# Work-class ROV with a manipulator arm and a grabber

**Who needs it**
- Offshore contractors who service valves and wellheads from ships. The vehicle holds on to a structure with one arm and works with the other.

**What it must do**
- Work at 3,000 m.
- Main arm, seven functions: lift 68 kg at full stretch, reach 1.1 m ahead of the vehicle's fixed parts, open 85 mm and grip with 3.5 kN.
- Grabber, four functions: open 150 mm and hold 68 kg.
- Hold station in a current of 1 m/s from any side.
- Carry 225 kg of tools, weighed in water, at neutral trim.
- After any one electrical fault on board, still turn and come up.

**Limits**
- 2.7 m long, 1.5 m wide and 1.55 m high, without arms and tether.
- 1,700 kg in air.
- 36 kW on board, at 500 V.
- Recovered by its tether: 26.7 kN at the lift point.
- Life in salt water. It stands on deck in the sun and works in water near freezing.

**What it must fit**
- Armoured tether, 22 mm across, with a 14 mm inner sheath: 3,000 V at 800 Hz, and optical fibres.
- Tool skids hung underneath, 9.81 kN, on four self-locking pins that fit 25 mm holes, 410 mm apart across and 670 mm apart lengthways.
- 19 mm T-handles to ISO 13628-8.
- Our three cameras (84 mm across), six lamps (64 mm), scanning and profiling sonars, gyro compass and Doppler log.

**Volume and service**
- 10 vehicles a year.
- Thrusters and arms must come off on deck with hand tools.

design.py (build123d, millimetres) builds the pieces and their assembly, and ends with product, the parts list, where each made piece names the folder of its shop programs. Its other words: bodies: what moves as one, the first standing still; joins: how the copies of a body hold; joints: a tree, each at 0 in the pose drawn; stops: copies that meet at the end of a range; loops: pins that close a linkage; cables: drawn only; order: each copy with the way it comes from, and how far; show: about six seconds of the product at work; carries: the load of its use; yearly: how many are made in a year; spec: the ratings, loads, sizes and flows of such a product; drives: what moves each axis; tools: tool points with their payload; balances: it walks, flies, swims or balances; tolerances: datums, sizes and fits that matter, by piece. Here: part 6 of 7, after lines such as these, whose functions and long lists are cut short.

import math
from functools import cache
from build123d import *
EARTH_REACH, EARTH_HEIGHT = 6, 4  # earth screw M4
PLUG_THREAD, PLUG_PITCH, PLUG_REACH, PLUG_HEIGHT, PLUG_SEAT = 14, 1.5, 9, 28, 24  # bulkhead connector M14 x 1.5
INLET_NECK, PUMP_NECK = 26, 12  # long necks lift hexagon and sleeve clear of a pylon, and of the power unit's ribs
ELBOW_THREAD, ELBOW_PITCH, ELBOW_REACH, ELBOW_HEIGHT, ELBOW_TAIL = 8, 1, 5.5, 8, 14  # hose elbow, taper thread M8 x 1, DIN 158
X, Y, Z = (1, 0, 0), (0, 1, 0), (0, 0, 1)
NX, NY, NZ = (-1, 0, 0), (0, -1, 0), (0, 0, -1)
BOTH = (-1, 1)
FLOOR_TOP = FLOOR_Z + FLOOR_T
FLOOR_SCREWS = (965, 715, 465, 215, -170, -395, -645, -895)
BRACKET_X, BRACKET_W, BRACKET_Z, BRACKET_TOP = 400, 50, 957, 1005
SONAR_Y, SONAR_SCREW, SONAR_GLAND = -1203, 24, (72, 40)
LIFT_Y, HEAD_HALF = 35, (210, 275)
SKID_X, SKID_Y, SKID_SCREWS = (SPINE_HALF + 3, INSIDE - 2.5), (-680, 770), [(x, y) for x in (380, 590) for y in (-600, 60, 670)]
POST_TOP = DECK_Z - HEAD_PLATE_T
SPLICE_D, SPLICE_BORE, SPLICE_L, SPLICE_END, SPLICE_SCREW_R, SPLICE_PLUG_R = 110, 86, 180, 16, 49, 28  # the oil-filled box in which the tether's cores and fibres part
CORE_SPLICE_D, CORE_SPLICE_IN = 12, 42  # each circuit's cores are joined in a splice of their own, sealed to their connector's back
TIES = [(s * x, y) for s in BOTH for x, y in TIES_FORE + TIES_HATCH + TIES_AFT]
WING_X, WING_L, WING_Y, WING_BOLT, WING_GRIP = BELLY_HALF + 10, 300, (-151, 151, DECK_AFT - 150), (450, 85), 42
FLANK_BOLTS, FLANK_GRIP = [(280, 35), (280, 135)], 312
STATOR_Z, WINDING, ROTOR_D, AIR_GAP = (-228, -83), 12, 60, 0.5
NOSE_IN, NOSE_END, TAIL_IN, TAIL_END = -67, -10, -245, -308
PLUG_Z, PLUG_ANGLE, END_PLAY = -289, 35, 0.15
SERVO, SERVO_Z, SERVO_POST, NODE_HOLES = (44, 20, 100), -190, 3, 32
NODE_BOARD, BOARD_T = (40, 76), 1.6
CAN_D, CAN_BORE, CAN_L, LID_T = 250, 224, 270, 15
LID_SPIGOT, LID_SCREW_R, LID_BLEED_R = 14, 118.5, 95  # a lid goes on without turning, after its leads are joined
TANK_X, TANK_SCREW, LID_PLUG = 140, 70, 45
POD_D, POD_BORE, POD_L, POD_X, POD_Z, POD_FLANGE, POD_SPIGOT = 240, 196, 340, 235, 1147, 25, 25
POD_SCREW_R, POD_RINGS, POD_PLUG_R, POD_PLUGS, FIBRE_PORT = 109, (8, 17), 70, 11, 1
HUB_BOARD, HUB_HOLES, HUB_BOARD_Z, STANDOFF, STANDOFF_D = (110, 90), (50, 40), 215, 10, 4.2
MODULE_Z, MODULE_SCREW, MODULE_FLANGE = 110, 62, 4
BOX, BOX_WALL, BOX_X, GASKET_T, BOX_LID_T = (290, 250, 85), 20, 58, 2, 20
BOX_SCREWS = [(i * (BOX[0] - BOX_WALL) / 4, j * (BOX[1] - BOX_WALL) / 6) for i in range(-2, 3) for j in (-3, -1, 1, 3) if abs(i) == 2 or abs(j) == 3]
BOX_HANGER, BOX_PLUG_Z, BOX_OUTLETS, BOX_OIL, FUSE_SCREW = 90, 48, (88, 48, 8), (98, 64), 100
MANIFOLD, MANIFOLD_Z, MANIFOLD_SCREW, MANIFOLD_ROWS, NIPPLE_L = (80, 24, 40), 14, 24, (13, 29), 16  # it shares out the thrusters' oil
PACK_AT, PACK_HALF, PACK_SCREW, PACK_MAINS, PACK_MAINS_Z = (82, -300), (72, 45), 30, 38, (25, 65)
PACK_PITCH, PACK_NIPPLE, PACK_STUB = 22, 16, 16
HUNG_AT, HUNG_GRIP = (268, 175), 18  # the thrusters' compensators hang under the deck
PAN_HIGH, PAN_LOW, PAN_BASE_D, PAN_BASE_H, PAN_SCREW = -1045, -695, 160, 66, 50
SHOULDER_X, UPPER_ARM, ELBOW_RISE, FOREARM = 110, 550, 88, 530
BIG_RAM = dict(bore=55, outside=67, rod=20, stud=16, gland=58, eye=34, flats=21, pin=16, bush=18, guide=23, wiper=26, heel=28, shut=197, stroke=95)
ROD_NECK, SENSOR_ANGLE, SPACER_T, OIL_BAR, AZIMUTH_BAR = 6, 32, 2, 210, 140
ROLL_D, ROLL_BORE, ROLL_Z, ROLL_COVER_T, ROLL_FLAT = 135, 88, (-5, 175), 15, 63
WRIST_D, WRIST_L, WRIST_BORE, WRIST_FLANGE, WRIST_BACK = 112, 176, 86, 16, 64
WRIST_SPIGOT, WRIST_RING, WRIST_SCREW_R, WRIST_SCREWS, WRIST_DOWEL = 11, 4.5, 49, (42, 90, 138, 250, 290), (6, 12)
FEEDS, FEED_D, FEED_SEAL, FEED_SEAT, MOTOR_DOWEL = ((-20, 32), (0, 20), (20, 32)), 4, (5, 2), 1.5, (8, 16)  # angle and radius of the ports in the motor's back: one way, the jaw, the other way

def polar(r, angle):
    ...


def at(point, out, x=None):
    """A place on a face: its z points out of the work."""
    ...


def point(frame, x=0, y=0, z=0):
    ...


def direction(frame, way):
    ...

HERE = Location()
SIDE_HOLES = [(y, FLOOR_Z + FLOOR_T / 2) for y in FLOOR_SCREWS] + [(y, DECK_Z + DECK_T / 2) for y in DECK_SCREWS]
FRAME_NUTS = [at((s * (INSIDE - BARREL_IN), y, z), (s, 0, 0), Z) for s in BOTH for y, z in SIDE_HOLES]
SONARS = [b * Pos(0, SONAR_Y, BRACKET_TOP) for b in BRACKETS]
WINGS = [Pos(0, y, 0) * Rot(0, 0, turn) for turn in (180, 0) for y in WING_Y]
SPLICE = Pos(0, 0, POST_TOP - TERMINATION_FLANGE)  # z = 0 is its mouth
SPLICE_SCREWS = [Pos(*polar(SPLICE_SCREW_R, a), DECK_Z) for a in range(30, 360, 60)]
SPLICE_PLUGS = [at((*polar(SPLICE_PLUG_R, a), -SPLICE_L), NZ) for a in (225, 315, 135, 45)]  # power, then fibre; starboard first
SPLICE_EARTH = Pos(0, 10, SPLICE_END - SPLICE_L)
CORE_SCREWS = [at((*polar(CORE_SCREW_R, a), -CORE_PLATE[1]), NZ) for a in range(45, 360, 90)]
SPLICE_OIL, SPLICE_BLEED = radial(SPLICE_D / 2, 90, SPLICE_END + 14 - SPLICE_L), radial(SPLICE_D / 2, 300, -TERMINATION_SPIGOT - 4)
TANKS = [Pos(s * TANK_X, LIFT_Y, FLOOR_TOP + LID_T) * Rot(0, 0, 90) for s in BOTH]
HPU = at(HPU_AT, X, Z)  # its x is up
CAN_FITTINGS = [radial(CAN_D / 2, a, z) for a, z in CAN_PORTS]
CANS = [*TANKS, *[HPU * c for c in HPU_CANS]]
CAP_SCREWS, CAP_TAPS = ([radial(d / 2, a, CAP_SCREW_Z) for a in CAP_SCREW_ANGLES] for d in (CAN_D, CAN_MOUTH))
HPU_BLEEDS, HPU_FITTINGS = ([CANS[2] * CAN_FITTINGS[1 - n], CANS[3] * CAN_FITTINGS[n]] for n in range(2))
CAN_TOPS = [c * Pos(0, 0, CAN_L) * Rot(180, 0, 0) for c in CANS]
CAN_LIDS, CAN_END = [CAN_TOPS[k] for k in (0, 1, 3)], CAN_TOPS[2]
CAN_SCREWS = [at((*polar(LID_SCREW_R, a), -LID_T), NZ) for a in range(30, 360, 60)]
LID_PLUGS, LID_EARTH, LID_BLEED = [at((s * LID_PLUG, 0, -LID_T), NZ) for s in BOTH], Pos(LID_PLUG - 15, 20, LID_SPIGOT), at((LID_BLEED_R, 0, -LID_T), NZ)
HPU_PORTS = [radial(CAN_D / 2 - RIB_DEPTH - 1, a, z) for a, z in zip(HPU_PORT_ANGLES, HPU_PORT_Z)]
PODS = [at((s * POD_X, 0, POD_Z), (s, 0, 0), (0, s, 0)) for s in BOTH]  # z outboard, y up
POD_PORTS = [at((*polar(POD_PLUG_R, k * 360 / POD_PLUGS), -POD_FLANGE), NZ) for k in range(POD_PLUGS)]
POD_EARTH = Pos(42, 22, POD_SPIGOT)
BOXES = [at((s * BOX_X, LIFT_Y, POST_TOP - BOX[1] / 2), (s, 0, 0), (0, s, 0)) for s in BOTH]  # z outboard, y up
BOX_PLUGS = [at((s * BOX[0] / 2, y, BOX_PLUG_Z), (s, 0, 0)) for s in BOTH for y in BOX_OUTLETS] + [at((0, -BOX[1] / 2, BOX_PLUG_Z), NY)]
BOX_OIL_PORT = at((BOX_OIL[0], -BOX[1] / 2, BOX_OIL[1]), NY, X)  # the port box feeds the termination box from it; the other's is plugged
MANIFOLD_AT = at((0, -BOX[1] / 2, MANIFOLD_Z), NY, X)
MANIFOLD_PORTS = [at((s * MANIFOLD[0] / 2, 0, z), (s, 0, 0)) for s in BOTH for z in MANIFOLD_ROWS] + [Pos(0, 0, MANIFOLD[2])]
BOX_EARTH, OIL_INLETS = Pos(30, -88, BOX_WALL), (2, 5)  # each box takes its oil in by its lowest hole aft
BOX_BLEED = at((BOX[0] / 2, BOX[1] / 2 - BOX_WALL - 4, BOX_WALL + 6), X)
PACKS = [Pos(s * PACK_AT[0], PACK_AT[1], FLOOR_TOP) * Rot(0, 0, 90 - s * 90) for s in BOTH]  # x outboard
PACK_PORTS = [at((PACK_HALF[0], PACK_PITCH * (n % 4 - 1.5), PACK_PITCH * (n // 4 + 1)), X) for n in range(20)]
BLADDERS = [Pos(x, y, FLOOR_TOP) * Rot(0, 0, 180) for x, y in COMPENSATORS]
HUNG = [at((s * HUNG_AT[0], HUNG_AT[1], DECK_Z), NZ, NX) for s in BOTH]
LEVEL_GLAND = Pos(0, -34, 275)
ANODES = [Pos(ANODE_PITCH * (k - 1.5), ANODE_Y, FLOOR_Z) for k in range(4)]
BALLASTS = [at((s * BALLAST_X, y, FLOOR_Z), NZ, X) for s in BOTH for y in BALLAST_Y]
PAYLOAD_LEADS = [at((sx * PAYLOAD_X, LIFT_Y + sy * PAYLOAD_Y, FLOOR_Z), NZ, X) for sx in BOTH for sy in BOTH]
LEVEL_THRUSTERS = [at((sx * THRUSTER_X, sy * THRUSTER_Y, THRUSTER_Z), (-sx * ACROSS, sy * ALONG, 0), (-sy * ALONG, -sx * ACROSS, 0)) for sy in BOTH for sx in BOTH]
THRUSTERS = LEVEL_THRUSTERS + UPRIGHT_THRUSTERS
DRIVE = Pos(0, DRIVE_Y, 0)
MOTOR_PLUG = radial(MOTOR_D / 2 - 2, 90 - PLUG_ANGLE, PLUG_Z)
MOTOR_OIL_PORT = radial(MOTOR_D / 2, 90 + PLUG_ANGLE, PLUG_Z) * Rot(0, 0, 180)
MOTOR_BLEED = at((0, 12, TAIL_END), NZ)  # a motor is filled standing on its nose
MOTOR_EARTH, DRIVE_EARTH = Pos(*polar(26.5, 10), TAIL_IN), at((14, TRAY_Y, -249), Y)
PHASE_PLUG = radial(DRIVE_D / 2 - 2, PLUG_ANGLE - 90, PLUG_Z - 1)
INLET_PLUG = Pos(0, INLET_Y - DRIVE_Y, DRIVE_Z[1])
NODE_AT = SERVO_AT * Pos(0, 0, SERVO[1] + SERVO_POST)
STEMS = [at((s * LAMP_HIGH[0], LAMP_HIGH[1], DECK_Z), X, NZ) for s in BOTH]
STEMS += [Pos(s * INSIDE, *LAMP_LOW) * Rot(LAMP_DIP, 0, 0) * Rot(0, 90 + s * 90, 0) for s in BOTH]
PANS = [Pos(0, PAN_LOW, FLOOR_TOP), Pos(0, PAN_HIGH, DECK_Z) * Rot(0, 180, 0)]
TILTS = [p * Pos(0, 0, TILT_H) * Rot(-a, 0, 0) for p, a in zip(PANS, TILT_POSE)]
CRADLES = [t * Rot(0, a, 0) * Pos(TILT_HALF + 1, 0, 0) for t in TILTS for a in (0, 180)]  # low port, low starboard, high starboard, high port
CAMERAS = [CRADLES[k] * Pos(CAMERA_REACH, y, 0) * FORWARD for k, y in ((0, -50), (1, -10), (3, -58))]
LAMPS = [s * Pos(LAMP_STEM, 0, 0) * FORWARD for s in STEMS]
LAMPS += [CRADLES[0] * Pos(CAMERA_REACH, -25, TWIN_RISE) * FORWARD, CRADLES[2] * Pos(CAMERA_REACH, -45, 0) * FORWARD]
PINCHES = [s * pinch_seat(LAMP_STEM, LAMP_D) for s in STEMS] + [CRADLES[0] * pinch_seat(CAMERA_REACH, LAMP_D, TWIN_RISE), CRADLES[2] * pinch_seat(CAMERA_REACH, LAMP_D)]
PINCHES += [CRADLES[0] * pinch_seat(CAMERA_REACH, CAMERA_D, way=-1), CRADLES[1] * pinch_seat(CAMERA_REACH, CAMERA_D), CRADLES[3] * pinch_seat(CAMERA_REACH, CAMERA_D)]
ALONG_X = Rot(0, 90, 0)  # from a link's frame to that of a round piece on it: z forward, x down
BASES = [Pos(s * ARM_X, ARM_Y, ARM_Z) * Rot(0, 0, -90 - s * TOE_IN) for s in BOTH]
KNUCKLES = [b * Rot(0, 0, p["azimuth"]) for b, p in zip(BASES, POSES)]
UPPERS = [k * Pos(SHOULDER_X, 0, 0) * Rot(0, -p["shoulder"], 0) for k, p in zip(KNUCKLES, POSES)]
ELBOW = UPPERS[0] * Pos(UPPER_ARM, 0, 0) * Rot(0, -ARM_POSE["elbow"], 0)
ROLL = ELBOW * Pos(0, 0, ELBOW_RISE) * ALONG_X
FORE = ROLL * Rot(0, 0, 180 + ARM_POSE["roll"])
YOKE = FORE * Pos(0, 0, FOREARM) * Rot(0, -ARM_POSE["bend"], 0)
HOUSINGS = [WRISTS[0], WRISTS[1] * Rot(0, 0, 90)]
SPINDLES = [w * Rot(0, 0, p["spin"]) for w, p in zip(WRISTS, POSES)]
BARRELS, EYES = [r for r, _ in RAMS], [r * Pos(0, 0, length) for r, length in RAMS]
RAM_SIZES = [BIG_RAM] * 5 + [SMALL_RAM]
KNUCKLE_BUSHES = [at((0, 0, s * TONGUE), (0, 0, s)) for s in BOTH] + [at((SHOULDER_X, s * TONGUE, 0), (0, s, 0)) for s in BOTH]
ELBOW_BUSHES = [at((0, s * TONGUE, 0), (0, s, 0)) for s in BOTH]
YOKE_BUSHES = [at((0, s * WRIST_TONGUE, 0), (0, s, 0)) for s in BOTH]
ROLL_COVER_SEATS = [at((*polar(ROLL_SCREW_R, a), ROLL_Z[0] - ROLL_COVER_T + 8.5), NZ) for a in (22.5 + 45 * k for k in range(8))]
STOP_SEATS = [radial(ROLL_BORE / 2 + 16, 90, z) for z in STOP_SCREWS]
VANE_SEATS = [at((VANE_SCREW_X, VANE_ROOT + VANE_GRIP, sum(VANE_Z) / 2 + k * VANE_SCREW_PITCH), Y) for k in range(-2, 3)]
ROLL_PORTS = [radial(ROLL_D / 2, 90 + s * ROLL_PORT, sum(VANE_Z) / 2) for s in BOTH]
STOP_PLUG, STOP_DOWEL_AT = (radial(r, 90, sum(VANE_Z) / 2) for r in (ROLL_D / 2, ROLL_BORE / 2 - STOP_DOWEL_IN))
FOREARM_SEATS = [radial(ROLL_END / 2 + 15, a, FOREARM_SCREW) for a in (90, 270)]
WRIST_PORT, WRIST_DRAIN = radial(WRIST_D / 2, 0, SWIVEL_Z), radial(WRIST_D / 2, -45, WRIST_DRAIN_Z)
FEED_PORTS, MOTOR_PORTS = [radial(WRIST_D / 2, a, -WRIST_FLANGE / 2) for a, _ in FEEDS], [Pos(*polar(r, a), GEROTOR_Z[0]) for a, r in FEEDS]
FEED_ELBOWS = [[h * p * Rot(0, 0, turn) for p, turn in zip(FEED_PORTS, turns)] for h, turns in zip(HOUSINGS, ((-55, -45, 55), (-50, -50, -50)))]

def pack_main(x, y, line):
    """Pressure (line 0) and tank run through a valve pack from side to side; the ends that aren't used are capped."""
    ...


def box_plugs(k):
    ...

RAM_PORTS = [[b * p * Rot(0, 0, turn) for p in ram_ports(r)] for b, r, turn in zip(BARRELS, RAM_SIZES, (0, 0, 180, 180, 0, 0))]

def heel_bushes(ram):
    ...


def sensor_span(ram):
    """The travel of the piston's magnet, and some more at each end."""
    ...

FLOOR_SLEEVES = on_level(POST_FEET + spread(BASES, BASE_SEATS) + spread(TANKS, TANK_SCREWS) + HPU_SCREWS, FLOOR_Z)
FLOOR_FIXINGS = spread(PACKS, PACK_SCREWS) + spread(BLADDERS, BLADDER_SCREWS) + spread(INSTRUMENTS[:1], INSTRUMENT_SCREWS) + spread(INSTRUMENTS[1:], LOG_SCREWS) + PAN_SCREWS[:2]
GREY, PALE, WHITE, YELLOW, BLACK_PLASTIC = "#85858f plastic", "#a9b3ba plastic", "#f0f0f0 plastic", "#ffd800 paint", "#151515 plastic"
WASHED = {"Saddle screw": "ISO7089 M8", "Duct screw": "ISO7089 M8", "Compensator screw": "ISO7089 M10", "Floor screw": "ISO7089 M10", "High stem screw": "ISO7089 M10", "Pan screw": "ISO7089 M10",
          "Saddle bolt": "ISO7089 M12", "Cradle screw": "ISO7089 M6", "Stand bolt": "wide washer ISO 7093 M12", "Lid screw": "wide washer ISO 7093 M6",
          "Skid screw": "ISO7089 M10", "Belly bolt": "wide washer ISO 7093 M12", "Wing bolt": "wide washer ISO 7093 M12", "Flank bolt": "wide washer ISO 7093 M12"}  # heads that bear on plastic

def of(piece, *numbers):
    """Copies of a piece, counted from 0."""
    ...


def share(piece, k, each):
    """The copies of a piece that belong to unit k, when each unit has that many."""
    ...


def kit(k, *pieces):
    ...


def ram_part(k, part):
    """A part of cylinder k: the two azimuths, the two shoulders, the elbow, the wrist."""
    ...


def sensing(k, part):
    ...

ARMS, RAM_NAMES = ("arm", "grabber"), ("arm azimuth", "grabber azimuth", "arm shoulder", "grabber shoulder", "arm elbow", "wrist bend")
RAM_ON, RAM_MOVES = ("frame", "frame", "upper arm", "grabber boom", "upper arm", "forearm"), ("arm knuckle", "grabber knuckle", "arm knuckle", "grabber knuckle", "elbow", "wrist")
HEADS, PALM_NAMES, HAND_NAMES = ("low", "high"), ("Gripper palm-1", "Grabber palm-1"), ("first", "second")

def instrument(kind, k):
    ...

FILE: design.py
# ---------------------------------------------------------------- order of assembly
def put(what, way=None, travel=0, frame=HERE):
    what = [what] if isinstance(what, str) else what
    return {"put": what, **({"from": direction(frame, way), "travel": travel} if way else {})}


def each(what, places, travel, frame=HERE):
    """Screws and plugs, each along its own axis."""
    return [put(c, Z, travel, frame * p) for c, p in zip(what, places)]


def group(name, *steps):
    return {"group": name, "steps": list(steps)}


def thruster_steps(k):
    def go(what, way=None, travel=0):
        return put(kit(k, what) if isinstance(what, str) and what[0] != "@" else what, way, travel, THRUSTERS[k])

    plugs, saddle, earths = share("Thruster connector", k, 2), share("Saddle screw", k, 3), share("Thruster earth screw", k, 2)
    return group(
        f"thruster {k + 1}", go("Motor tube"), go("Thruster stator", Z, 210),
        group(f"tail {k + 1}", go("Motor tail"), go("Tail O-ring", Z, 20), go(kit(k, "Tail bearing inner", "Tail bearing outer"), Z, 20), go(earths[:1], Z, 12),
              *each(plugs[:1] + of("Thruster fitting", k) + of("Bleed plug", 6 + k), [MOTOR_PLUG, MOTOR_OIL_PORT, MOTOR_BLEED], 20, THRUSTERS[k])),
        go(f"@tail {k + 1}", NZ, 40),
        group(f"rotor {k + 1}", go("Propeller shaft"), go("Thruster rotor", NZ, 180)), go(f"@rotor {k + 1}", Z, 230),
        group(f"nose {k + 1}", go("Motor nose"), go("Nose O-ring", NZ, 20), go(kit(k, "Nose bearing inner", "Nose bearing outer"), NZ, 20)), go(f"@nose {k + 1}", Z, 130),
        go("Shaft seal", Z, 80), go("Seal sleeve", Z, 85), go("Nose screw", NY, 20), go("Drive pin", X, 45), go("Pylon", Y, 30), go(saddle[:2], Y, 32),
        group(f"drive {k + 1}", go("Drive cap"), go("Drive O-ring", Z, 145), go(earths[1:], Y, 50), go("Servo drive", Y, 40), go("Node board", Y, 20), go(share("Node screw", k, 2), Y, 35),
              *each(plugs[1:], [DRIVE * PHASE_PLUG], 20, THRUSTERS[k]), group(f"drive tube {k + 1}", go("Drive tube"), go("Inlet connector", Z, 20)), go(f"@drive tube {k + 1}", Z, 150),
              go(share("Drive cap screw", k, 2), NZ, 35)),
        go(f"@drive {k + 1}", NZ, 280),
        go("Duct", Z, 140), go(share("Duct screw", k, 2), Z, 55), go("Stay", NY, 130), go(share("Stay screw", k, 2), NY, 30), go(saddle[2:], NY, 35), go("Propeller", Z, 80), go("Propeller nut", Z, 30),
        go(share("Foot sleeve", k, 4) if k < len(LEVEL_THRUSTERS) else share("Short foot sleeve", k - len(LEVEL_THRUSTERS), 4), Y, 25))


def foot_steps(k):
    frame, strips = THRUSTERS[k], share("Foot strip", k, 2)
    if k >= len(LEVEL_THRUSTERS):
        return [put(f"@thruster {k + 1}", NZ, 120, frame), put(strips, NY, 10, frame), put(share("Short foot screw", k - len(LEVEL_THRUSTERS), 4), NY, 50, frame)]
    screws = share("Foot screw", k, 4)
    return [put(f"@thruster {k + 1}", NY, 30, frame), put(share("Nut strip", k, 2), Y, 20, frame),
            *[{"put": what, "path": [direction(frame, (0, -drop, 0)), direction(frame, (s * 130, 0, 0))]} for n, s in enumerate(BOTH) for what, drop in (([strips[n]], 10), (screws[2 * n:2 * n + 2], 62))]]


def can_steps(n, travel):
    return [put(of("Can", n), Z, travel, CANS[n]), *each(share("Collar screw", n, len(CAP_SCREWS)), CAP_SCREWS, 22, CANS[n])]


def cover_steps(n, cover, *more):
    """Closes can n."""
    return [group(f"can cover {n + 1}", put(cover), put(of("Lid O-ring", n), Z, 20, CAN_TOPS[n]), *more), put(f"@can cover {n + 1}", NZ, 35, CAN_TOPS[n]),
            put(share("Can screw", n, len(CAN_SCREWS)), NZ, 30, CAN_TOPS[n])]


def lid_steps(k):
    lid, first = (f"Can lid-{k + 1}", f"Primary connector-{k + 1}") if k < len(TANKS) else ("Power unit lid-1", "Logic connector-1")
    return cover_steps((0, 1, 3)[k], lid, put([first, *kit(k, "Can connector", "Bleed plug")], NZ, 15, CAN_LIDS[k]), put(of("Can earth screw", k), Z, 12, CAN_LIDS[k]))


def tank_steps(k):
    return group(f"tank {k + 1}", put(of("Can base", k)), put(of("Can O-ring", k), Z, 30), put(of("Transformer", k), Z, 30), put(of("Transformer bolt", k), Z, 230),
                 *can_steps(k, 250), *lid_steps(k), *each(share("Can fitting", k, 2), CAN_FITTINGS, 10, TANKS[k]))


POWER_UNIT = group(
    "power unit", put("Pump housing-1"), put("Can O-ring-3", NX, 30), put("Can O-ring-4", X, 30), put("Pump motor-1", X, 110), put(share("Pump motor screw", 0, 4), NX, 130),
    put("Pump-1", NX, 150), put(of("Pump screw", 0, 1), NX, 180), put(["Web adaptor-1", "Pump adaptor-1"], NX, 100), put("Pressure pipe-1", NX, 30),
    *can_steps(2, 180), *can_steps(3, 180), *cover_steps(2, "Can end-1"), *lid_steps(2),
    *each(of("Bleed elbow", 0, 1) + of("Can fitting", 4, 5), HPU_BLEEDS + HPU_FITTINGS, 10), *each(of("Pump coupling", 0, 1), HPU_PORTS, 25, HPU))


def pod_steps(k):
    def go(what, way=None, travel=0):
        return put(what, way, travel, PODS[k])

    rings, screws = share("Pod O-ring", k, 4), share("Pod screw", k, 8)
    return group(
        f"pod {k + 1}", go(of("Pod connector cap", k)), go(rings[:1], Z, 25), go(rings[1:2], Z, 25), go(share("Pod connector", k, POD_PLUGS - 2) + of("Pod inlet connector", k) + of("Fibre connector", 2 + k), NZ, 15), go(of("Pod earth screw", k), Z, 12),
        group(f"chassis {k + 1}", go(of("Pod chassis", k)), go(share("Standoff", k, 4), NY, 15)), go(f"@chassis {k + 1}", Z, 10), go(share("Chassis screw", k, 2), Z, 20),
        go(of("Converter", k), Y, 20), go(of("Multiplexer", k), NY, 20), go(share("Module screw", k, 2), Y, 20), go(of("Hub board", k), Y, 20), go(share("Hub screw", k, 4), Y, 20),
        go(of("Pod tube", k), Z, 300), go(screws[:4], NZ, 35),
        group(f"pod end {k + 1}", go(of("Pod blank cap", k)), go(rings[2:3], NZ, 25), go(rings[3:], NZ, 25), go(of("Pod relief valve", k), Z, 15)), go(f"@pod end {k + 1}", Z, 30), go(screws[4:], Z, 35))


def box_steps(k):
    def go(what, way=None, travel=0):
        return put(what, way, travel, BOXES[k])

    return group(f"box {k + 1}", go(of("Junction box", k)), go(of("Fuse module", k), Z, 70), go(share("Fuse screw", k, 2), Z, 80), go(of("Box earth screw", k), Z, 80),
                 *each(share("Box connector", k, 6) + of("Box coupling", k), box_plugs(k) + [BOX_PLUGS[OIL_INLETS[k]]], 15, BOXES[k]),
                 *each([("Bleed plug-14", "Box fitting-1")[k], *of("Bleed plug", 3 + k)], [BOX_OIL_PORT, BOX_BLEED], 10, BOXES[k]), go(of("Oil manifold", k), NY, 10), go(share("Manifold screw", k, 2), NY, 55),
                 go(of("Box gasket", k), Z, 10), go(of("Box lid", k), Z, 10), go(share("Lid screw", k, len(BOX_SCREWS)), Z, 40))


def ram_steps(k):
    def go(part, way=None, travel=0):
        return put(ram_part(k, part) if isinstance(part, str) else part, way, travel, BARRELS[k])

    name = RAM_NAMES[k]
    return group(
        f"{name} cylinder", go("Cylinder rod"), go("Eye bush", Y, 25),
        group(f"{name} gland", go("Cylinder gland"), go("Gland back-up ring", NZ, 15), go("Gland seal", NZ, 15), go("Rod seal", Z, 20), go("Guide bush", NZ, 20), go("Wiper", Z, 10)), go([f"@{name} gland"], NZ, 190),
        group(f"{name} piston", go("Cylinder piston"), go("Piston seal", Z, 15), *[go([c], NZ, 10) for c in sensing(k, "Piston magnet")]), go([f"@{name} piston"], NZ, 25),
        go("Cylinder barrel", NZ, 160), *each(share("Heel bush", k, 2), heel_bushes(RAM_SIZES[k]), 28, BARRELS[k]),
        *[go([c], NZ, 150) for c in sensing(k, "Stroke sensor")], go(share("Hose elbow", k, 2), X, 10))


def wrist_steps(k):
    def go(what, way=None, travel=0):
        return put(what, way, travel, SPINDLES[k])

    name = ARMS[k]
    cap = [go("Wrist yoke-1"), *each(of("Yoke bush", 0, 1), YOKE_BUSHES, 15, YOKE)] if k == 0 else [go("Grabber block-1")]
    links = [step for n, way in enumerate((X, NX)) for step in (
        [go(of("Crank", n), way, 50), go(of("Link pin", n), Y, 45), go(of("Follower", n), Z, 30), go(of("Link pin", 2 + n), Y, 45), go(of("Jaw", n), Z, 70), go(of("Link pin", 6 + n, 8 + n), Y, 45)]
        if k == 0 else [go(of("Claw finger", n), way, 70), go(of("Link pin", 4 + n), Y, 45)])]
    return group(
        f"{name} wrist", go(of("Wrist housing", k)), go(of("Swivel seal", 2 * k), NZ, 130), go(of("Swivel seal", 2 * k + 1), Z, 45),
        group(f"{name} spindle", go(of("Spindle", k)), go(of("Wrist seal", k), NZ, 110), go(kit(k, "Front bearing inner", "Front bearing outer"), NZ, 95)), go(f"@{name} spindle", Z, 110),
        go(kit(k, "Wrist bearing inner", "Wrist bearing outer"), NZ, 110), go(of("Spindle nut", k), NZ, 95),
        group(f"{name} drive shaft", go(of("Gerotor shaft", k)), go(of("Stub back-up ring", k), Z, 10), go(of("Stub seal", k), Z, 10)), go(f"@{name} drive shaft", NZ, 95),
        group(f"{name} wrist cap", *cap, go(kit(k, "Wrist dowel", "Motor dowel"), Z, 15), go(of("Wrist O-ring", k), Z, 30), go(share("Feed seal", k, len(FEEDS)), Z, 10),
              go(of("Gerotor motor", k), Z, 30), go(share("Gerotor screw", k, 4), Z, 80)), go(f"@{name} wrist cap", NZ, 90),
        go(share("Wrist screw", k, len(WRIST_SCREWS)), NZ, 25), *each([*share("Feed elbow", k, len(FEEDS)), f"Drain elbow-{k + 1}", f"Hose elbow-{15 + k}"], [*FEED_PORTS, WRIST_DRAIN, WRIST_PORT], 10, HOUSINGS[k]),
        group(f"{name} palm", go(PALM_NAMES[k]), go(of("Palm back-up ring", k), NZ, 20), go(of("Palm seal", k), NZ, 20), go(of("Grip rod seal", k), NZ, 30), go(of("Grip rod", k), Z, 200),
              group(f"{name} grip piston", go(of("Grip piston", k)), go(of("Grip piston seal", k), Z, 15)), go(f"@{name} grip piston", NZ, 20)),
        go(f"@{name} palm", Z, 100), go(share("Palm screw", k, 4), Z, 25), *links)


COLLAR_KIT = ("Thrust ring", "Collar seal", "Collar seal cap")
FOREARM_STEPS = group(
    "forearm", put("Roll housing-1"), put("Roll shaft seal-2", Z, 25, ROLL), put("Roll bush-2", NZ, 165, ROLL), *[put(c, NZ, 135, ROLL) for c in kit(1, *COLLAR_KIT)],
    group("vane stop", put("Vane stop-1"), {"put": ["Stop seal-1"], "in_place": "opened"}), put("@vane stop", NZ, 130, ROLL),
    *each(["Stop dowel-1"], [STOP_PLUG], 40, ROLL), *each(["Stop plug-1"], [STOP_PLUG], 15, ROLL),
    *each(of("Bonded seal", 0, 1), STOP_SEATS, 15, ROLL), *each(of("Roll screw", 8, 9), STOP_SEATS, 40, ROLL),
    group("vane shaft", put("Roll shaft-1"), group("vane", put("Vane-1"), {"put": ["Vane seal-1"], "in_place": "opened"}), put("@vane", Y, 15, FORE), put(share("Vane screw", 0, len(VANE_SEATS)), Y, 28, FORE)),
    put("@vane shaft", NZ, 240, ROLL),
    group("roll cover", put("Roll cover-1"), put("Roll cover back-up ring-1", Z, 15, ROLL), put("Roll cover seal-1", Z, 15, ROLL), put("Roll shaft seal-1", NZ, 35, ROLL), put("Roll bush-1", Z, 40, ROLL),
          *[put(c, Z, 10, ROLL) for c in kit(0, *COLLAR_KIT)], put("Roll sensor-1", NZ, 10, ROLL)),
    put("@roll cover", NZ, 75, ROLL), put(share("Roll screw", 0, len(ROLL_COVER_SEATS)), NZ, 35, ROLL), *each(of("Hose elbow", 12, 13), ROLL_PORTS, 10, ROLL),
    group("elbow bracket", put("Elbow bracket-1"), *each(of("Pivot bush", 8, 9), ELBOW_BUSHES, 25, ELBOW)), put("@elbow bracket", NZ, 30, ELBOW), put(share("Elbow screw", 0, 4), NZ, 65, ELBOW),
    put("Roll key-1", X, 15, FORE), put("Forearm-1", Z, 55, FORE), *each(of("Forearm screw", 0, 1), FOREARM_SEATS, 40, FORE),
    group("wrist and cylinder", wrist_steps(0), put("@arm wrist"), ram_steps(5), put("@wrist bend cylinder", NZ, 50, BARRELS[5]), put("Wrist eye pin-1", Y, 45, FORE)),
    put("@wrist and cylinder", X, 100, FORE), put(of("Pivot pin", 8, 9), NY, 120, FORE), put(of("Pivot nut", 4, 5), Y, 20, FORE),
    ram_steps(4), put("@arm elbow cylinder", NZ, 60, BARRELS[4]), put("Eye pin-5", Y, 70, ELBOW))


def arm_steps(k):
    name, plate, link = ARMS[k], ("Upper arm plate", "Grabber plate")[k], UPPERS[k]
    pins, spacers = ((4, 5, 6, 7), (10, 11, 12, 13))[k], ((4, 8), (6,))[k]
    outer = [FOREARM_STEPS, put("@forearm", Y, 150, link)] if k == 0 else [wrist_steps(1), put("@grabber wrist", Y, 100, link)]
    return group(
        name, put(of("Knuckle", k)), *each(share("Pivot bush", k, 4), KNUCKLE_BUSHES, 25, KNUCKLES[k]),
        *[step for n in (k, k + 2) for step in (ram_steps(n), put(f"@{RAM_NAMES[n]} cylinder", NZ, 90, BARRELS[n]), put(of("Eye pin", n), Y, 70, BARRELS[n]))],
        put(of("Arm base", k), NY, 160, BASES[k]), put(share("Anchor spacer", k, 2), NX, 50, BASES[k]), put(share("Pivot pin", k, 2), Z, 130), put(of("Hose guide", k), Z, 20),
        put(of(plate, 0), NY, 20, link), put(of("Anchor spacer", *spacers), Z, 60, link), put(of("Pivot pin", *pins[:2]), NY, 120, link), *outer, put(of("Pivot pin", *pins[2:]), NY, 120, link),
        put(of("Anchor spacer", *[n + 1 for n in spacers]), Y, 35, link), put(of(plate, 1), Y, 35, link), put(of("Pivot nut", *[n - 4 for n in pins]), Y, 20, link),
        put(("Upper arm cover-1", "Grabber cover-1")[k], Z, 40, link), put(of("Cover screw", *(range(6), range(6, 10))[k]), NZ, 80, link))


def held_steps(kind, k, pinch):
    frame = (LAMPS if kind == "lamp" else CAMERAS)[k]
    return [put(instrument(kind, k), Z, 140, frame), *each(of("Pinch screw", pinch), [PINCHES[pinch]], 35)]


def head_steps(k):
    holders = (["Twin cradle-1", "Camera cradle-1"], ["Lamp cradle-1", "Camera cradle-2"])[k]
    held = ((("lamp", 4, 4), ("camera", 0, 6), ("camera", 1, 7)), (("lamp", 5, 5), ("camera", 2, 8)))[k]
    return group(f"{HEADS[k]} camera unit", put(kit(k, "Pan base", "Pan head", "Tilt shaft")), *[put(c, X, 25, CRADLES[2 * k + n]) for n, c in enumerate(holders)],
                 put(share("Cradle screw", k, 2), NY, 30, TILTS[k]), *[step for h in held for step in held_steps(*h)])


def side_steps(k):
    out = (2 * k - 1, 0, 0)
    return [group(f"side {k + 1}", put(("Starboard plate-1", "Port plate-1")[k]), put(share("Grille nut", k, 2), out, 30),
                  put(of("Lamp stem", 2 + k), X, 20, STEMS[2 + k]), put(of("Low stem screw", k), out, 55), *held_steps("lamp", 2 + k, 2 + k)),
            put(f"@side {k + 1}", out, 200), put(share("Frame screw", k, len(SIDE_HOLES)), out, 75)]


def with_washers(steps):
    """A screw's washer goes in just before it, the same way."""
    for step in steps:
        if washers := [c.replace("-", " washer-") for c in step.get("put", []) if c.split("-")[0] in WASHED]:
            yield {**step, "put": washers}
        yield group(step["group"], *with_washers(step["steps"])) if "group" in step else step


FLOOR_NUTS = [k * len(SIDE_HOLES) + n for k in range(2) for n in range(len(FLOOR_SCREWS))]
DECK_NUTS = [n for n in range(len(FRAME_NUTS)) if n not in FLOOR_NUTS]

ORDER = [
    put("Keel frame-1"), put("Fore floor-1", Z, 20), put("Aft floor-1", Z, 20), put(of("Barrel nut", *FLOOR_NUTS), Z, 40), put(share("Floor sleeve", 0, len(FLOOR_SLEEVES)), Z, 55),
    put(share("Lift post", 0, 8), Z, 20), put(share("Keel bolt", 0, 8), NZ, 95),
    *[step for k in range(2) for step in (tank_steps(k), put(f"@tank {k + 1}", Z, 950))], put(share("Tank screw", 0, 4), NZ, 95),
    put("Pump foot-1", Z, 20), POWER_UNIT, put("@power unit", Z, 50), put(of("Pump foot bolt", 0, 1), NZ, 135),
    put(of("Valve pack", 0, 1), Z, 50), put(share("Compensator", 0, len(BLADDERS)), Z, 50), put(["Gyro compass-1", "Altimeter-1"], Z, 90),
    head_steps(0), put("@low camera unit", Z, 50), put(share("Floor screw", 0, len(FLOOR_FIXINGS)), NZ, 90),
    put(of("Trim lead", 0, 1, 2), Z, 20), put(of("Trim bolt", 0, 1, 2), Z, 80), put(share("Anode", 0, len(ANODES)), Y, 180), put(share("Anode bolt", 0, len(ANODES)), NZ, 60),
    put(["Starboard skid-1", "Port skid-1"], NZ, 40), put(share("Skid screw", 0, 2 * len(SKID_SCREWS)), NZ, 65), put(share("Stern lead", 0, len(BALLASTS)), NZ, 40), put(share("Stern lead bolt", 0, 2 * len(BALLASTS)), NZ, 70),
    put(share("Payload lead", 0, len(PAYLOAD_LEADS)), NZ, 40), put(share("Payload lead bolt", 0, 2 * len(PAYLOAD_LEADS)), NZ, 70),
    *[step for k, name in enumerate(ARMS) for step in (arm_steps(k), put(f"@{name}", Z, 50), put(share("Base bolt", k, 4), NZ, 95))],
    group("head frame", put("Head frame-1"), put("Termination-1", NZ, 330), put("Bend restrictor-1", Z, 35),
          {"put": ["Socket resin-1"], "in_place": "poured"}, put("Termination O-ring-1", NZ, 15),
          group("gland plate", put("Gland plate-1"), put("Gland plate O-ring-1", Z, 15), put(["Core gland-1", "Termination earth screw-1"], NZ, 15)),
          put("@gland plate", NZ, 20), put(share("Gland plate screw", 0, len(CORE_SCREWS)), NZ, 25),
          group("termination box", put("Termination box-1"), *[step for k in range(2) for step in (group(f"spliced connector {k + 1}", put(of("Termination connector", k)), put(of("Core splice", k), Z, 15)), put(f"@spliced connector {k + 1}", NZ, 50))],
                put(of("Fibre connector", 0, 1), NZ, 15), put("Termination earth screw-2", Z, 175),
                *each(["Termination fitting-1", "Bleed plug-6"], [SPLICE_OIL, SPLICE_BLEED], 10, SPLICE)),
          put("@termination box", NZ, 60), put(share("Termination screw", 0, len(SPLICE_SCREWS)), Z, 65),
          *[step for k in range(2) for step in (box_steps(k), put(f"@box {k + 1}", NZ, 20))], put(share("Box screw", 0, 4), Z, 45)),
    put("@head frame", Z, 320), put("Fore deck-1", Z, 400), put("Aft deck-1", Z, 400), put(share("Deck sleeve", 0, 8), Z, 35), put(share("Head bolt", 0, 8), Z, 80), put(of("Barrel nut", *DECK_NUTS), Z, 35),
    put(share("Stand sleeve", 0, 8), Z, 35), put(of("Thruster stand", 0, 1), Z, 20), put(share("Stand bolt", 0, 8), NZ, 55),
    put(of("Thruster compensator", 0, 1), NZ, 20), put(share("Compensator screw", 0, 4), Z, 50),
    *[step for k in range(len(THRUSTERS)) for step in (thruster_steps(k), *foot_steps(k))],
    *[step for k in range(2) for step in (put(share("Pod saddle", k, 2), Z, 20), pod_steps(k), put(f"@pod {k + 1}", Z, 370, PODS[k]), put(share("Saddle bolt", k, 4), Z, 320))],
    head_steps(1), put("@high camera unit", NZ, 30), put(of("Pan screw", 0, 1), Z, 50),
    *[step for k in range(2) for step in (put(of("Lamp stem", k), NZ, 20), put(of("High stem screw", k), Z, 55), *held_steps("lamp", k, k))],
    put(of("Bar bracket", 0, 1), NZ, 30), put(share("Bracket screw", 0, 4), NZ, 55),
    put(["Scanning sonar-1", "Scanning sonar head-1"], Z, 120), put(["Profiling sonar-1", "Profiling sonar boot-1"], Z, 120), put(share("Sonar screw", 0, 4), NZ, 65),
    put("Front bar-1", NY, 20), put(share("Bar screw", 0, 4), NY, 65),
    put(["Fore belly float-1", "Aft belly float-1"], NZ, 70), *[put(share("Belly bolt", k, 4), NZ, 180) for k in range(2)],
    put(share("Wing float", 0, len(WINGS)), NZ, 40),
    *[{"put": share("Wing bolt", k, 2 * len(WING_Y)), "path": [[0, 0, -130], [s * 250, 0, 0]]} for k, s in enumerate(BOTH)],
    *[{"put": of("Flank float", k), "path": [[0, 0, -135], [s * 500, 0, 0]]} for k, s in enumerate(BOTH)],
    *[{"put": share("Flank bolt", k, len(FLANK_BOLTS)), "path": [[0, 0, -445], [s * 500, 0, 0]]} for k, s in enumerate(BOTH)],
    *side_steps(0), *side_steps(1),
    *[put(f"{name} float-1", Z, 380) for name in ("Fore starboard", "Fore port", "Aft starboard", "Aft port")], put(of("Float hatch", 0, 1), Z, 100),
    put(share("Float washer", 0, len(TIES)), Z, 65), put(share("Float bolt", 0, len(TIES)), Z, 390),
    put(of("Grille", 0, 1), Z, 300), put(share("Grille screw", 0, 4), Z, 65),
]


# ---------------------------------------------------------------- cables and hoses
def via(body, frame, *corners):
    return [(body, Vector(point(frame, *c))) for c in corners]


def fixed(*corners):
    return via("frame", HERE, *corners)


def socket(place, height=PLUG_HEIGHT, out=45, body="frame"):
    """A straight run out of a plug or gland."""
    return via(body, place, (0, 0, height), (0, 0, height + out))


def tail(body, place, out=24, passing=0):
    """A straight run out of a hose elbow, and on beside the elbow that stands in line with it."""
    beside = [(ELBOW_TAIL + x, passing, ELBOW_HEIGHT + 2) for x in (55, 130) if passing]
    return via(body, place, (ELBOW_TAIL, 0, ELBOW_HEIGHT), (ELBOW_TAIL + out, 0, ELBOW_HEIGHT), *beside)


def cable(d, finish, corners, end=()):
    """A run through corners, which it rounds at five diameters or what there is room for; end is listed from its plug outward."""
    corners = corners + list(end)[::-1]
    legs = [b - a for (_, a), (_, b) in zip(corners, corners[1:])]
    wants = [0] + [5 * d * math.tan(math.radians(a.get_angle(b) / 2)) + 1 for a, b in zip(legs, legs[1:])] + [0]
    room = [min(1, 0.98 * leg.length / max(a + b, 1)) for leg, a, b in zip(legs, wants, wants[1:])]
    cuts = [w * min(room[max(k - 1, 0):k + 1]) for k, w in enumerate(wants)]
    ends = [(body, p + leg.normalized() * cut, leg.normalized()) for k, leg in enumerate(legs) for (body, p), cut in ((corners[k], cuts[k]), (corners[k + 1], -cuts[k + 1]))]
    return {"d": d, "finish": finish, "through": [[body, [round(v, 2) for v in p], [round(v, 4) for v in way]] for body, p, way in ends]}


def from_pod(k, n, way, *corners):
    """Out of plug n of a pod, down through the deck ahead of the tether or behind it, and on."""
    x, y = (2 * k - 1) * (8 + 12 * (n % 3)), way * (96 + 16 * (n // 3))
    return socket(PODS[k] * POD_PORTS[n]) + fixed((x, y, POD_Z - 40), (x, y, POST_TOP - 14 - 10 * (n // 3)), *[(x if c[0] is None else c[0], *c[1:]) for c in corners])


def from_box(k, way, row, out=60):
    return socket(BOXES[k] * BOX_PLUGS[row + 3 * (way * (2 * k - 1) > 0)], out=out)


def gland_of(kind, k, body="frame", out=50):
    return socket((LAMPS if kind == "lamp" else CAMERAS)[k] * Rot(180, 0, 0), 112 if kind == "lamp" else 100, out, body)


def inlet(k, out):
    return socket(THRUSTERS[k] * DRIVE * INLET_PLUG, PLUG_HEIGHT + INLET_NECK, out)


def side_cables(k):
    """One of the two circuits."""
    s, lid, head = 2 * k - 1, CAN_LIDS[k], HEADS[k]
    gap = (20, -520, 440)
    to_head = [(None, -330, 935), (None, -830, 935)] if k else [(None, -180, 440), gap]
    to_bow = [(None, -880, 945), (s * 170, -990, 960)]
    return [
        cable(10, "orange rubber", socket(SPLICE * SPLICE_PLUGS[k], out=90), socket(lid * LID_PLUGS[0], out=110)),
        cable(4, "blue plastic", from_pod(k, FIBRE_PORT, 1, (None, 100, 670)), socket(SPLICE * SPLICE_PLUGS[2 + k], out=59)),
        *[cable(d, finish, via("frame", SPLICE, (s * 3.2, y, CORE_END), (s * 3.2, y, CORE_END - 22)), via("frame", SPLICE * SPLICE_PLUGS[n], (0, 0, -depth), (0, 0, -55)))
          for d, finish, y, n, depth in ((6, "orange rubber", -2, k, CORE_SPLICE_IN), (2, "blue plastic", 3, 2 + k, PLUG_REACH))],
        cable(WIRE, EARTH, via("frame", SPLICE, *[(s * 14, -14, z - SPLICE_L) for z in (PLUG_REACH, 42)], (s * 2, 8, 42 - SPLICE_L)) + via("frame", SPLICE * SPLICE_EARTH, (s * 2, -2, EARTH_HEIGHT))),
        cable(WIRE, EARTH, via("frame", lid, (-LID_PLUG, 6, PLUG_REACH - LID_T), (-LID_PLUG, 6, LID_SPIGOT + 6), (10, 20, LID_SPIGOT + 4)) + on_stud(lid * LID_EARTH, (-4, 0))),
        cable(14, RUBBER, socket(lid * LID_PLUGS[1], out=90), socket(BOXES[k] * BOX_PLUGS[6], out=90)),
        cable(10, RUBBER, from_pod(k, 0, -1, (None, -200, 900), (s * 30, -215, 845)), from_box(k, -1, 2, 70)),
        *[cable(12, RUBBER, from_box(k, way, 1, 45) + fixed((s * 112, LIFT_Y + way * 274, 860), (s * 339, LIFT_Y + way * 274, 842), (s * 339, way * 440, 870), (s * 339, way * 575, 906)),
                inlet(k + 1 + way, 55)) for way in BOTH],
        cable(12, RUBBER, from_box(k, -1, 0, 30) + fixed((s * 55, -240, 912), (s * 55, -630, 912), (s * 110, -720, 890)), inlet(4 + k, 134)),
        cable(8, RUBBER, from_pod(k, 2, -1, *to_bow, (s * 330, -1000, 950), (s * 470, -960, 900), (s * 480, -898, 870)), gland_of("lamp", k)),
        cable(8, RUBBER, from_pod(k, 3, -1, *to_bow, (s * 330, -1000, 935), (s * 630, -1000, 935), (s * 630, -1030, 800), (s * 630, -975, 520), (s * 610, -815, 490)), gland_of("lamp", 2 + k)),
        cable(8, RUBBER, from_pod(k, 4, -1, *to_bow, (s * BRACKET_X + 105, -1010, 925), (s * BRACKET_X + 112, SONAR_Y, 950)), socket(SONARS[k] * Pos(0, 0, SONAR_GLAND[1]) * ALONG_X, SONAR_GLAND[0], 40)),
        cable(8, RUBBER, from_pod(k, 5, -1, *to_head, *([] if k else [(15, -505, 180)])), socket(PANS[k] * at((0, 0, 28), Y), PAN_BASE_D / 2 + 22, 60)),
        cable(8, RUBBER, from_pod(k, 6, -1, *to_head), gland_of("lamp", 4 + k, f"{head} cameras")),
        cable(8, RUBBER, from_pod(k, 7, -1, *to_head), gland_of("camera", 2 * k, f"{head} cameras")),
        cable(8, RUBBER, from_pod(k, 8, -1, (None, -200, 520)), socket(PACKS[k], 257, 90)),
        cable(8, OIL, socket(BLADDERS[1 - k] * at((0, 0, 40), Y), 66, 40) + fixed(((-130, 175)[k], -520, 160), ((-135, 175)[k], -400, 410)), socket(PACKS[k] * Pos(36, 0, 0), 257, 70)),
        cable(8, OIL, socket(HUNG[k] * at((0, 0, 40), Y), 66, 42) + fixed((s * HUNG_AT[0], 283, 800), (s * HUNG_AT[0], 240, 680), (s * HUNG_AT[0], 240, 590), (s * 72, 240, 590)),
              socket(BOXES[k] * MANIFOLD_AT * MANIFOLD_PORTS[4], NIPPLE_L, 56)),
        cable(6, RUBBER, socket(HUNG[k] * LEVEL_GLAND, 20, 125) + fixed((s * 240, -60, 520), (s * 240, -270, 500)), socket(PACKS[k] * Pos(-36, 0, 0), 257, 140)),
        cable(8, OIL, socket(BLADDERS[3 - k] * at((0, 0, 40), Y), 66, 60), tail("frame", TANKS[k] * CAN_FITTINGS[0], 45)),
        cable(8, OIL, tail("frame", TANKS[k] * CAN_FITTINGS[1], 45) + fixed(*(((7, 150, 190), (10, 250, 260)) if k else ((-270, 150, 190), (-240, 345, 330))), (s * 106, 345, 700), (s * 106, 290, 835)), from_box(k, 1, 2, 40)),
        cable(8, OIL, socket(BLADDERS[4 + k] * at((0, 0, 40), Y), 66, 35) + fixed(*(((615, 290, 125), (615, 690, 125), (240, 700, 200)) if k else ((235, 339, 150), (235, 560, 150), (30, 690, 170)))),
              tail("frame", HPU_FITTINGS[k], 45)),
        cable(14, RUBBER, socket(HPU * HPU_PORTS[k], PLUG_HEIGHT + PUMP_NECK, 60) + fixed((210, 560, 100 + 20 * k), (240, 330, 100 + 20 * k), (320, 220, 100 + 20 * k), (320, 130, 100 + 20 * k), (340, -170, FLOOR_TOP + PACK_MAINS_Z[k])),
              socket(PACKS[1] * pack_main(1, 1, k), PACK_STUB, 69)),
        cable(14, RUBBER, socket(PACKS[1] * pack_main(-1, 1, k), PACK_STUB, 69), socket(PACKS[0] * pack_main(-1, -1, k), PACK_STUB, 69)),
    ]


def thruster_hose(n):
    """Oil from a manifold, beside the thruster's cable and down its pylon to the motor's tail."""
    k, way, upright = (0, 1, 0, 1, 0, 1, 0)[n], (-1, -1, 1, 1, -1, -1, 1)[n], n >= len(LEVEL_THRUSTERS)
    s = 2 * k - 1
    port = BOXES[k] * MANIFOLD_AT * MANIFOLD_PORTS[2 * (way * s > 0) + upright]
    level = [(s * 130, way * 330, 720), (s * 326, way * 400, 835), (s * 326, way * 560, 888)]
    lane = level if not upright else [(s * 122, -330, 760), (s * 122, -630, 785), (s * 122, -690, 872)] if way < 0 else [(-122, 340, 740), (-215, 480, 805), (-215, 830, 805), (-60, 830, 775)]
    pylon = via("frame", THRUSTERS[n], (-64, 150, -170), (-64, 203, -95), (-62, 205, -55), (-38, 205, -35), (-16, 205, 5), *[(-16, 205, 110 if way < 0 else 205)] * upright)
    return cable(HOSE, OIL, socket(port, NIPPLE_L, 150) + fixed(*lane), tail("frame", THRUSTERS[n] * MOTOR_OIL_PORT, 35) + pylon)


def to_base(k, n):
    """Out of port n of a valve pack, over the floor to an arm's base; returns the run and its lane there."""
    s, a, b = 2 * k - 1, 7 * (n % 4) - 10.5, 7 * (n // 4) - 14
    port = PACKS[k] * PACK_PORTS[n if k else n + 3 - 2 * (n % 4)]
    return socket(port, PACK_NIPPLE, 60) + via("frame", BASES[k], (-430, a - s * 30, b - 35)), a, b


def to_guide(k, n):
    run, a, b = to_base(k, n)
    return run + via("frame", BASES[k], (-310, a, 92 + b), (-125, a, 92 + b)), a, b


def to_link(k, n):
    """On through the hose guide, round the knuckle in a slack loop and under the shoulder."""
    run, a, b = to_guide(k, n)
    return run + via("frame", BASES[k], (-35, a - 70, 92 + b)) + via(f"{ARMS[k]} knuckle", KNUCKLES[k], (20, a - 85, 20 + b), (65, a - 62, b / 2 - 48)) + via(RAM_ON[2 + k], UPPERS[k], (25, a, b / 2 - 48))


def arm_hoses(k):
    link, frame, wrist = RAM_ON[2 + k], UPPERS[k], ("wrist", RAM_ON[3])[k]
    hoses = [cable(HOSE, RUBBER, to_base(k, 16 + n)[0] + via("frame", BASES[k], (-330, 45, 14 * n)), tail(f"{RAM_NAMES[k]} barrel", RAM_PORTS[k][n], passing=-14 * n)) for n in range(2)]
    hoses += [cable(HOSE, RUBBER, to_link(k, n), tail(f"{RAM_NAMES[2 + k]} barrel", RAM_PORTS[2 + k][n], passing=14 - 14 * n)) for n in range(2)]
    if k == 0:
        hoses += [cable(HOSE, RUBBER, to_link(k, 2 + n) + via(link, frame, (110, 30 * n - 15, -40), (250, 30 * n - 15, -40)), tail("arm elbow barrel", RAM_PORTS[4][n], passing=14 * n)) for n in range(2)]
    around = (42, -68)[k]
    plugs = [tail(wrist, p, 20) for p in FEED_ELBOWS[k]] + [tail(wrist, HOUSINGS[k] * WRIST_DRAIN, 12)]
    plugs.append(tail(wrist, HOUSINGS[k] * WRIST_PORT) + via(wrist, HOUSINGS[k], *[(*polar(WRIST_D / 2 + 9, a), z) for a, z in ((around / 2, 72), (around, 50), (around, 0))]))
    if k == 1:
        return hoses + [cable(HOSE, RUBBER, to_link(k, 2 + n) + via(link, frame, (100, y, z), (255, y, z), (290, 8 + 0.8 * y, z - 25), (338, 80 - 6.5 * n, -50)), plugs[m])
                        for n, (m, (y, z)) in enumerate(zip((2, 1, 0, 3, 4), sorted(HOSE_LANES[:5], reverse=True)))]
    ends = [tail("elbow", ROLL * p, 105) + via("elbow", ELBOW, (-62, -30, 150), (-45, -82, 90)) for p in ROLL_PORTS] + [tail("wrist bend barrel", RAM_PORTS[5][n], passing=14 * n) for n in range(2)]
    ends += [p + over_wrist(*lane)[n < len(FEEDS):] for n, (p, lane) in enumerate(zip(plugs, ((-1, 69.5), (-1, 63), (1, 70.5), (-1, 76), (1, 77))))]
    for n, (port, (y, z), end) in enumerate(zip((*range(4, 12), 19), HOSE_LANES, ends)):
        run = to_link(k, port) + via(link, frame, (100, y, z), (395, y, z), (430, y / 2 - 16, -47)) + over_elbow(n)
        hoses.append(cable(HOSE, RUBBER, run if n < 2 else run + via("elbow", ELBOW, (-85, -50, 84)) + through_roll(*polar(7.5, 360 / 7 * n)), end))
    return hoses


def over_elbow(n):
    """Line n bows out beside the elbow and crosses its axis, where folding the arm neither lengthens nor shortens it."""
    y = -66 - 6.5 * (n % 4)
    return via("upper arm", UPPERS[0], (470, y, -42 - 6.5 * (n // 4)), (UPPER_ARM + 6.5 * (n // 4), y - 6, -12)) + via("elbow", ELBOW, (6.5 * (n // 4), y - 6, 40))


def over_wrist(side, y):
    """The same at the wrist, from the hand back into the forearm."""
    return (via("wrist", YOKE, (62, side * (y - 26), 36), (12, side * y, 12))
            + via("forearm", FORE, (0, side * y, FOREARM - 25), (52, side * (y - 20), FOREARM - 75), (54, side * (y - 54), FOREARM - 125), (46, side * (y - 54), 300)))


def through_roll(x, y):
    return via("elbow", ROLL, (x, y, -65)) + via("forearm", FORE, (x, y, 0), (x, y, 262))


def sensor_leads():
    def along(k, angle, *heights):
        return via(f"{RAM_NAMES[k]} barrel", BARRELS[k], *[(*polar(RAM_SIZES[k]["outside"] / 2 + 4, angle), z) for z in heights])

    def loop(n, k=0):
        run, y = to_guide(k, (12, 8)[k] + n)[0], 3.2 * n - 4.8
        return run + via("frame", BASES[k], (-72, y, 100), (-70, y, 152)) + via(f"{ARMS[k]} knuckle", KNUCKLES[k], (60, y, 160), (125, y, 85))

    start, end = sensor_span(BIG_RAM)
    onward = [along(2, a, 195, 20) + along(4, 360 - a, 20, 125) + via("upper arm", UPPERS[0], (460, -27, 60), (498, -27, 62), (500, -62, 52), (UPPER_ARM - 8, -62, 4))
              + via("elbow", ELBOW, (-30, -62, 45), (-75, -40, 84)) for a in (122, 129)]
    return [*[cable(LEAD, WHITE, to_base(k, 18)[0] + via("frame", BASES[k], (-330, 40, 20 + 10 * k)), along(k, SENSOR_ANGLE, start, -15)) for k in range(2)],
            *[cable(LEAD, WHITE, loop(0, k), along(2 + k, SENSOR_ANGLE + 108, end, 195)) for k in range(2)],
            cable(LEAD, WHITE, loop(1) + along(2, 220, 195, 20), along(4, SENSOR_ANGLE + 108, start, -5)),
            cable(LEAD, WHITE, loop(2) + onward[0], socket(ROLL * at((0, 30, ROLL_Z[0] - ROLL_COVER_T + 0.5), NZ), 0, 25, "elbow")),
            cable(LEAD, WHITE, loop(3) + onward[1] + through_roll(0, 0), along(5, SENSOR_ANGLE, start, -25))]


def inboard(place, *corners):
    """From the back of a bulkhead connector, in its own frame."""
    return via("frame", place, (0, 0, -PLUG_REACH), *corners)


def on_stud(place, side=None):
    """The end of an earth wire, from above or from one side."""
    return via("frame", place, (*side, EARTH_HEIGHT / 2) if side else (0, 0, EARTH_HEIGHT))


def thruster_wires(k):
    """Winding to motor plug, phase plug to servo drive, inlet to drive and node board, node board to drive; the earth core to both housings.
    The inlet's leads run on to the cap's end of the tray, so that they are plugged in before the tube is pushed home."""
    t, drive_at, front, back, top = THRUSTERS[k], THRUSTERS[k] * DRIVE, SERVO_Z + SERVO[2] / 2, SERVO_Z - SERVO[2] / 2, BOARD_T + 6
    wires = []
    for v, finish in zip((-WIRE, 0, WIRE), ("red plastic", "black plastic", "blue plastic")):
        wires.append(cable(WIRE, finish, via("frame", t * MOTOR_PLUG, (0, v, -PLUG_REACH), (0, v, -19), (PLUG_Z - STATOR_Z[0] + WINDING, v, -15.7))))
        wires.append(cable(WIRE, finish, via("frame", drive_at * PHASE_PLUG, (0, v, -PLUG_REACH), (0, v, -40), (PLUG_Z - 1 - back, v, -40))))
        inlet_end = via("frame", drive_at * INLET_PLUG, (v, 0, -PLUG_REACH), (v, 0, -28))
        side = via("frame", drive_at, (-25, v - 3, front + 12), (-25, v - 3, back - 16), (-12, v - 3, back - 16), (-12, v - 3, back))
        onward = side if v else via("frame", drive_at * NODE_AT, (-8, -42, top + 7), (-8, 62, top + 7), (8, 62, top + 7), (8, 42, top + 7), (0, 24.5, top + 7), (0, 24.5, top))
        wires.append(cable(WIRE, finish, inlet_end + onward))
    wires += [cable(2, EARTH, via("frame", t * MOTOR_PLUG, (2.6, 0, -PLUG_REACH), (2.6, 0, -20), (PLUG_Z - TAIL_IN + 2, 0, -20), (PLUG_Z - TAIL_IN - 3.5, 0, -20)) + on_stud(t * MOTOR_EARTH, (0, 4))),
              cable(2, EARTH, via("frame", drive_at * PHASE_PLUG, (2.6, 0, -PLUG_REACH), (2.6, 0, -42.6), (-40, 0, -42.6)) + on_stud(drive_at * DRIVE_EARTH)),
              cable(2, EARTH, via("frame", drive_at * INLET_PLUG, (0, 2.6, -PLUG_REACH), (0, 2.6, -32)) + via("frame", drive_at, (25, -3, front + 8), (25, -3, back - 9)) + on_stud(drive_at * DRIVE_EARTH))]
    return wires + [cable(2, WHITE, via("frame", drive_at * NODE_AT, (4, -23.5, top), (4, -23.5, top + 7), (10, -45, top + 7), (10, -45, -SERVO_POST)))]


def pod_wires(k):
    def run(*corners, d=LEAD):
        return cable(d, WHITE, via("frame", PODS[k], *corners))

    def wall(n, z):
        return (*polar(POD_BORE / 2 - 9, n * 360 / POD_PLUGS), z)

    def port(n, v=0):
        x, y = polar(POD_PLUG_R, n * 360 / POD_PLUGS)
        return (x, y + v, POD_SPIGOT + 12), (x, y + v, PLUG_REACH - POD_FLANGE)

    def hub(x, z, rise=45):
        return (x, STANDOFF + BOARD_T + 8, HUB_BOARD_Z + z), (x, rise, HUB_BOARD_Z + z)

    near, far, water = MODULE_Z - 40, MODULE_Z + 40, HUB_BOARD_Z + 39
    outputs = zip((2, 3, 7, 4, 6, 5, 8, 0), [(s * 48, 17 * n - 25.5) for s in (1, -1) for n in range(4)])
    wires = [run(*hub(x, z, 60 if n < 2 or x > 0 else 45), *[wall(m, HUB_BOARD_Z + z) for m in range(min(n, 5), n + 1)], wall(n, 60), *port(n, -LEAD * (n == 0))) for n, (x, z) in outputs]
    wires += [run((s * 2.5, 40, far), *hub(s * 2.5, -38, 40)[::-1]) for s in BOTH] + [run((45, 25 + v, near), (45, 25 + v, 52), *port(0, v)) for v in (0, LEAD)]
    data = ((FIBRE_PORT, (46, -35), [(66, -24, 42)]), (4, (-36, -22), [(-58, -10, 42), (-58, 25, 40)]), (5, (-46, -25), [(-68, -8, 42)]), (7, (-40, -45), []), (8, (-10, -50), []), (9, (24, -35), []), (10, (35, -35), []))
    wires += [run((*xy, near), (*xy, 52), *way, *port(n, 3 * (n != FIBRE_PORT)), d=2) for n, xy, way in data]
    wires += [run(*hub(33, 39), wall(0, water - 8), wall(10, water - 8), wall(10, 60), *port(10), d=2),
              run(*hub(-36, 39), *[wall(m, water) for m in range(5, 10)], wall(9, 60), *port(9), d=2)]
    wires.append(cable(2, EARTH, via("frame", PODS[k], *port(0, 1.5)[::-1]) + via("frame", PODS[k] * POD_EARTH, (0, 0, 16)) + on_stud(PODS[k] * POD_EARTH)))
    return wires + [run(*hub(-21, 39, 52), wall(0.2, water), wall(0.2, 60), *port(0, -2 * LEAD + 1.5), d=2),
                    run(*hub(0, 39), wall(0, water), wall(10, water), (30, -40, HUB_BOARD_Z), (30, -40, far)),
                    run(*hub(20, 39, 38), wall(0, water + 8), wall(10, water + 8), wall(9, water + 8), (0, 2 - POD_BORE / 2, water + 8), d=2)]


def box_wires(k):
    ways = [(s, y) for s in BOTH for y in BOX_OUTLETS if (s, y) != (2 * k - 1, BOX_OUTLETS[2])]  # that one is the oil line
    wires = [[(s * (BOX[0] / 2 - PLUG_REACH), y), *([(s * 60, y), (s * 60, 65)] if y > 65 else [(s * 90, y)])] for s, y in ways] + [[(0, PLUG_REACH - BOX[1] / 2), (0, -65)]]
    earth = cable(LEAD, EARTH, inboard(BOXES[k] * BOX_PLUGS[6]) + via("frame", BOXES[k], (0, -88, BOX_PLUG_Z), (30, -88, BOX_PLUG_Z)) + on_stud(BOXES[k] * BOX_EARTH))
    return [earth] + [cable(7, "red plastic", via("frame", BOXES[k], *[(x, y, BOX_PLUG_Z) for x, y in corners])) for corners in wires]


WIRE, EARTH = 2.5, "green plastic"
RUBBER, OIL, HOSE, LEAD = "black rubber", "#3a3a3a plastic", 6, 3
HOSE_LANES = [(s * y, z) for y, z in ((32.5, -27.5), (32.5, -21), (26.5, -30), (31, -35)) for s in (1, -1)] + [(24.5, -36.5)]
CORE_END = -56
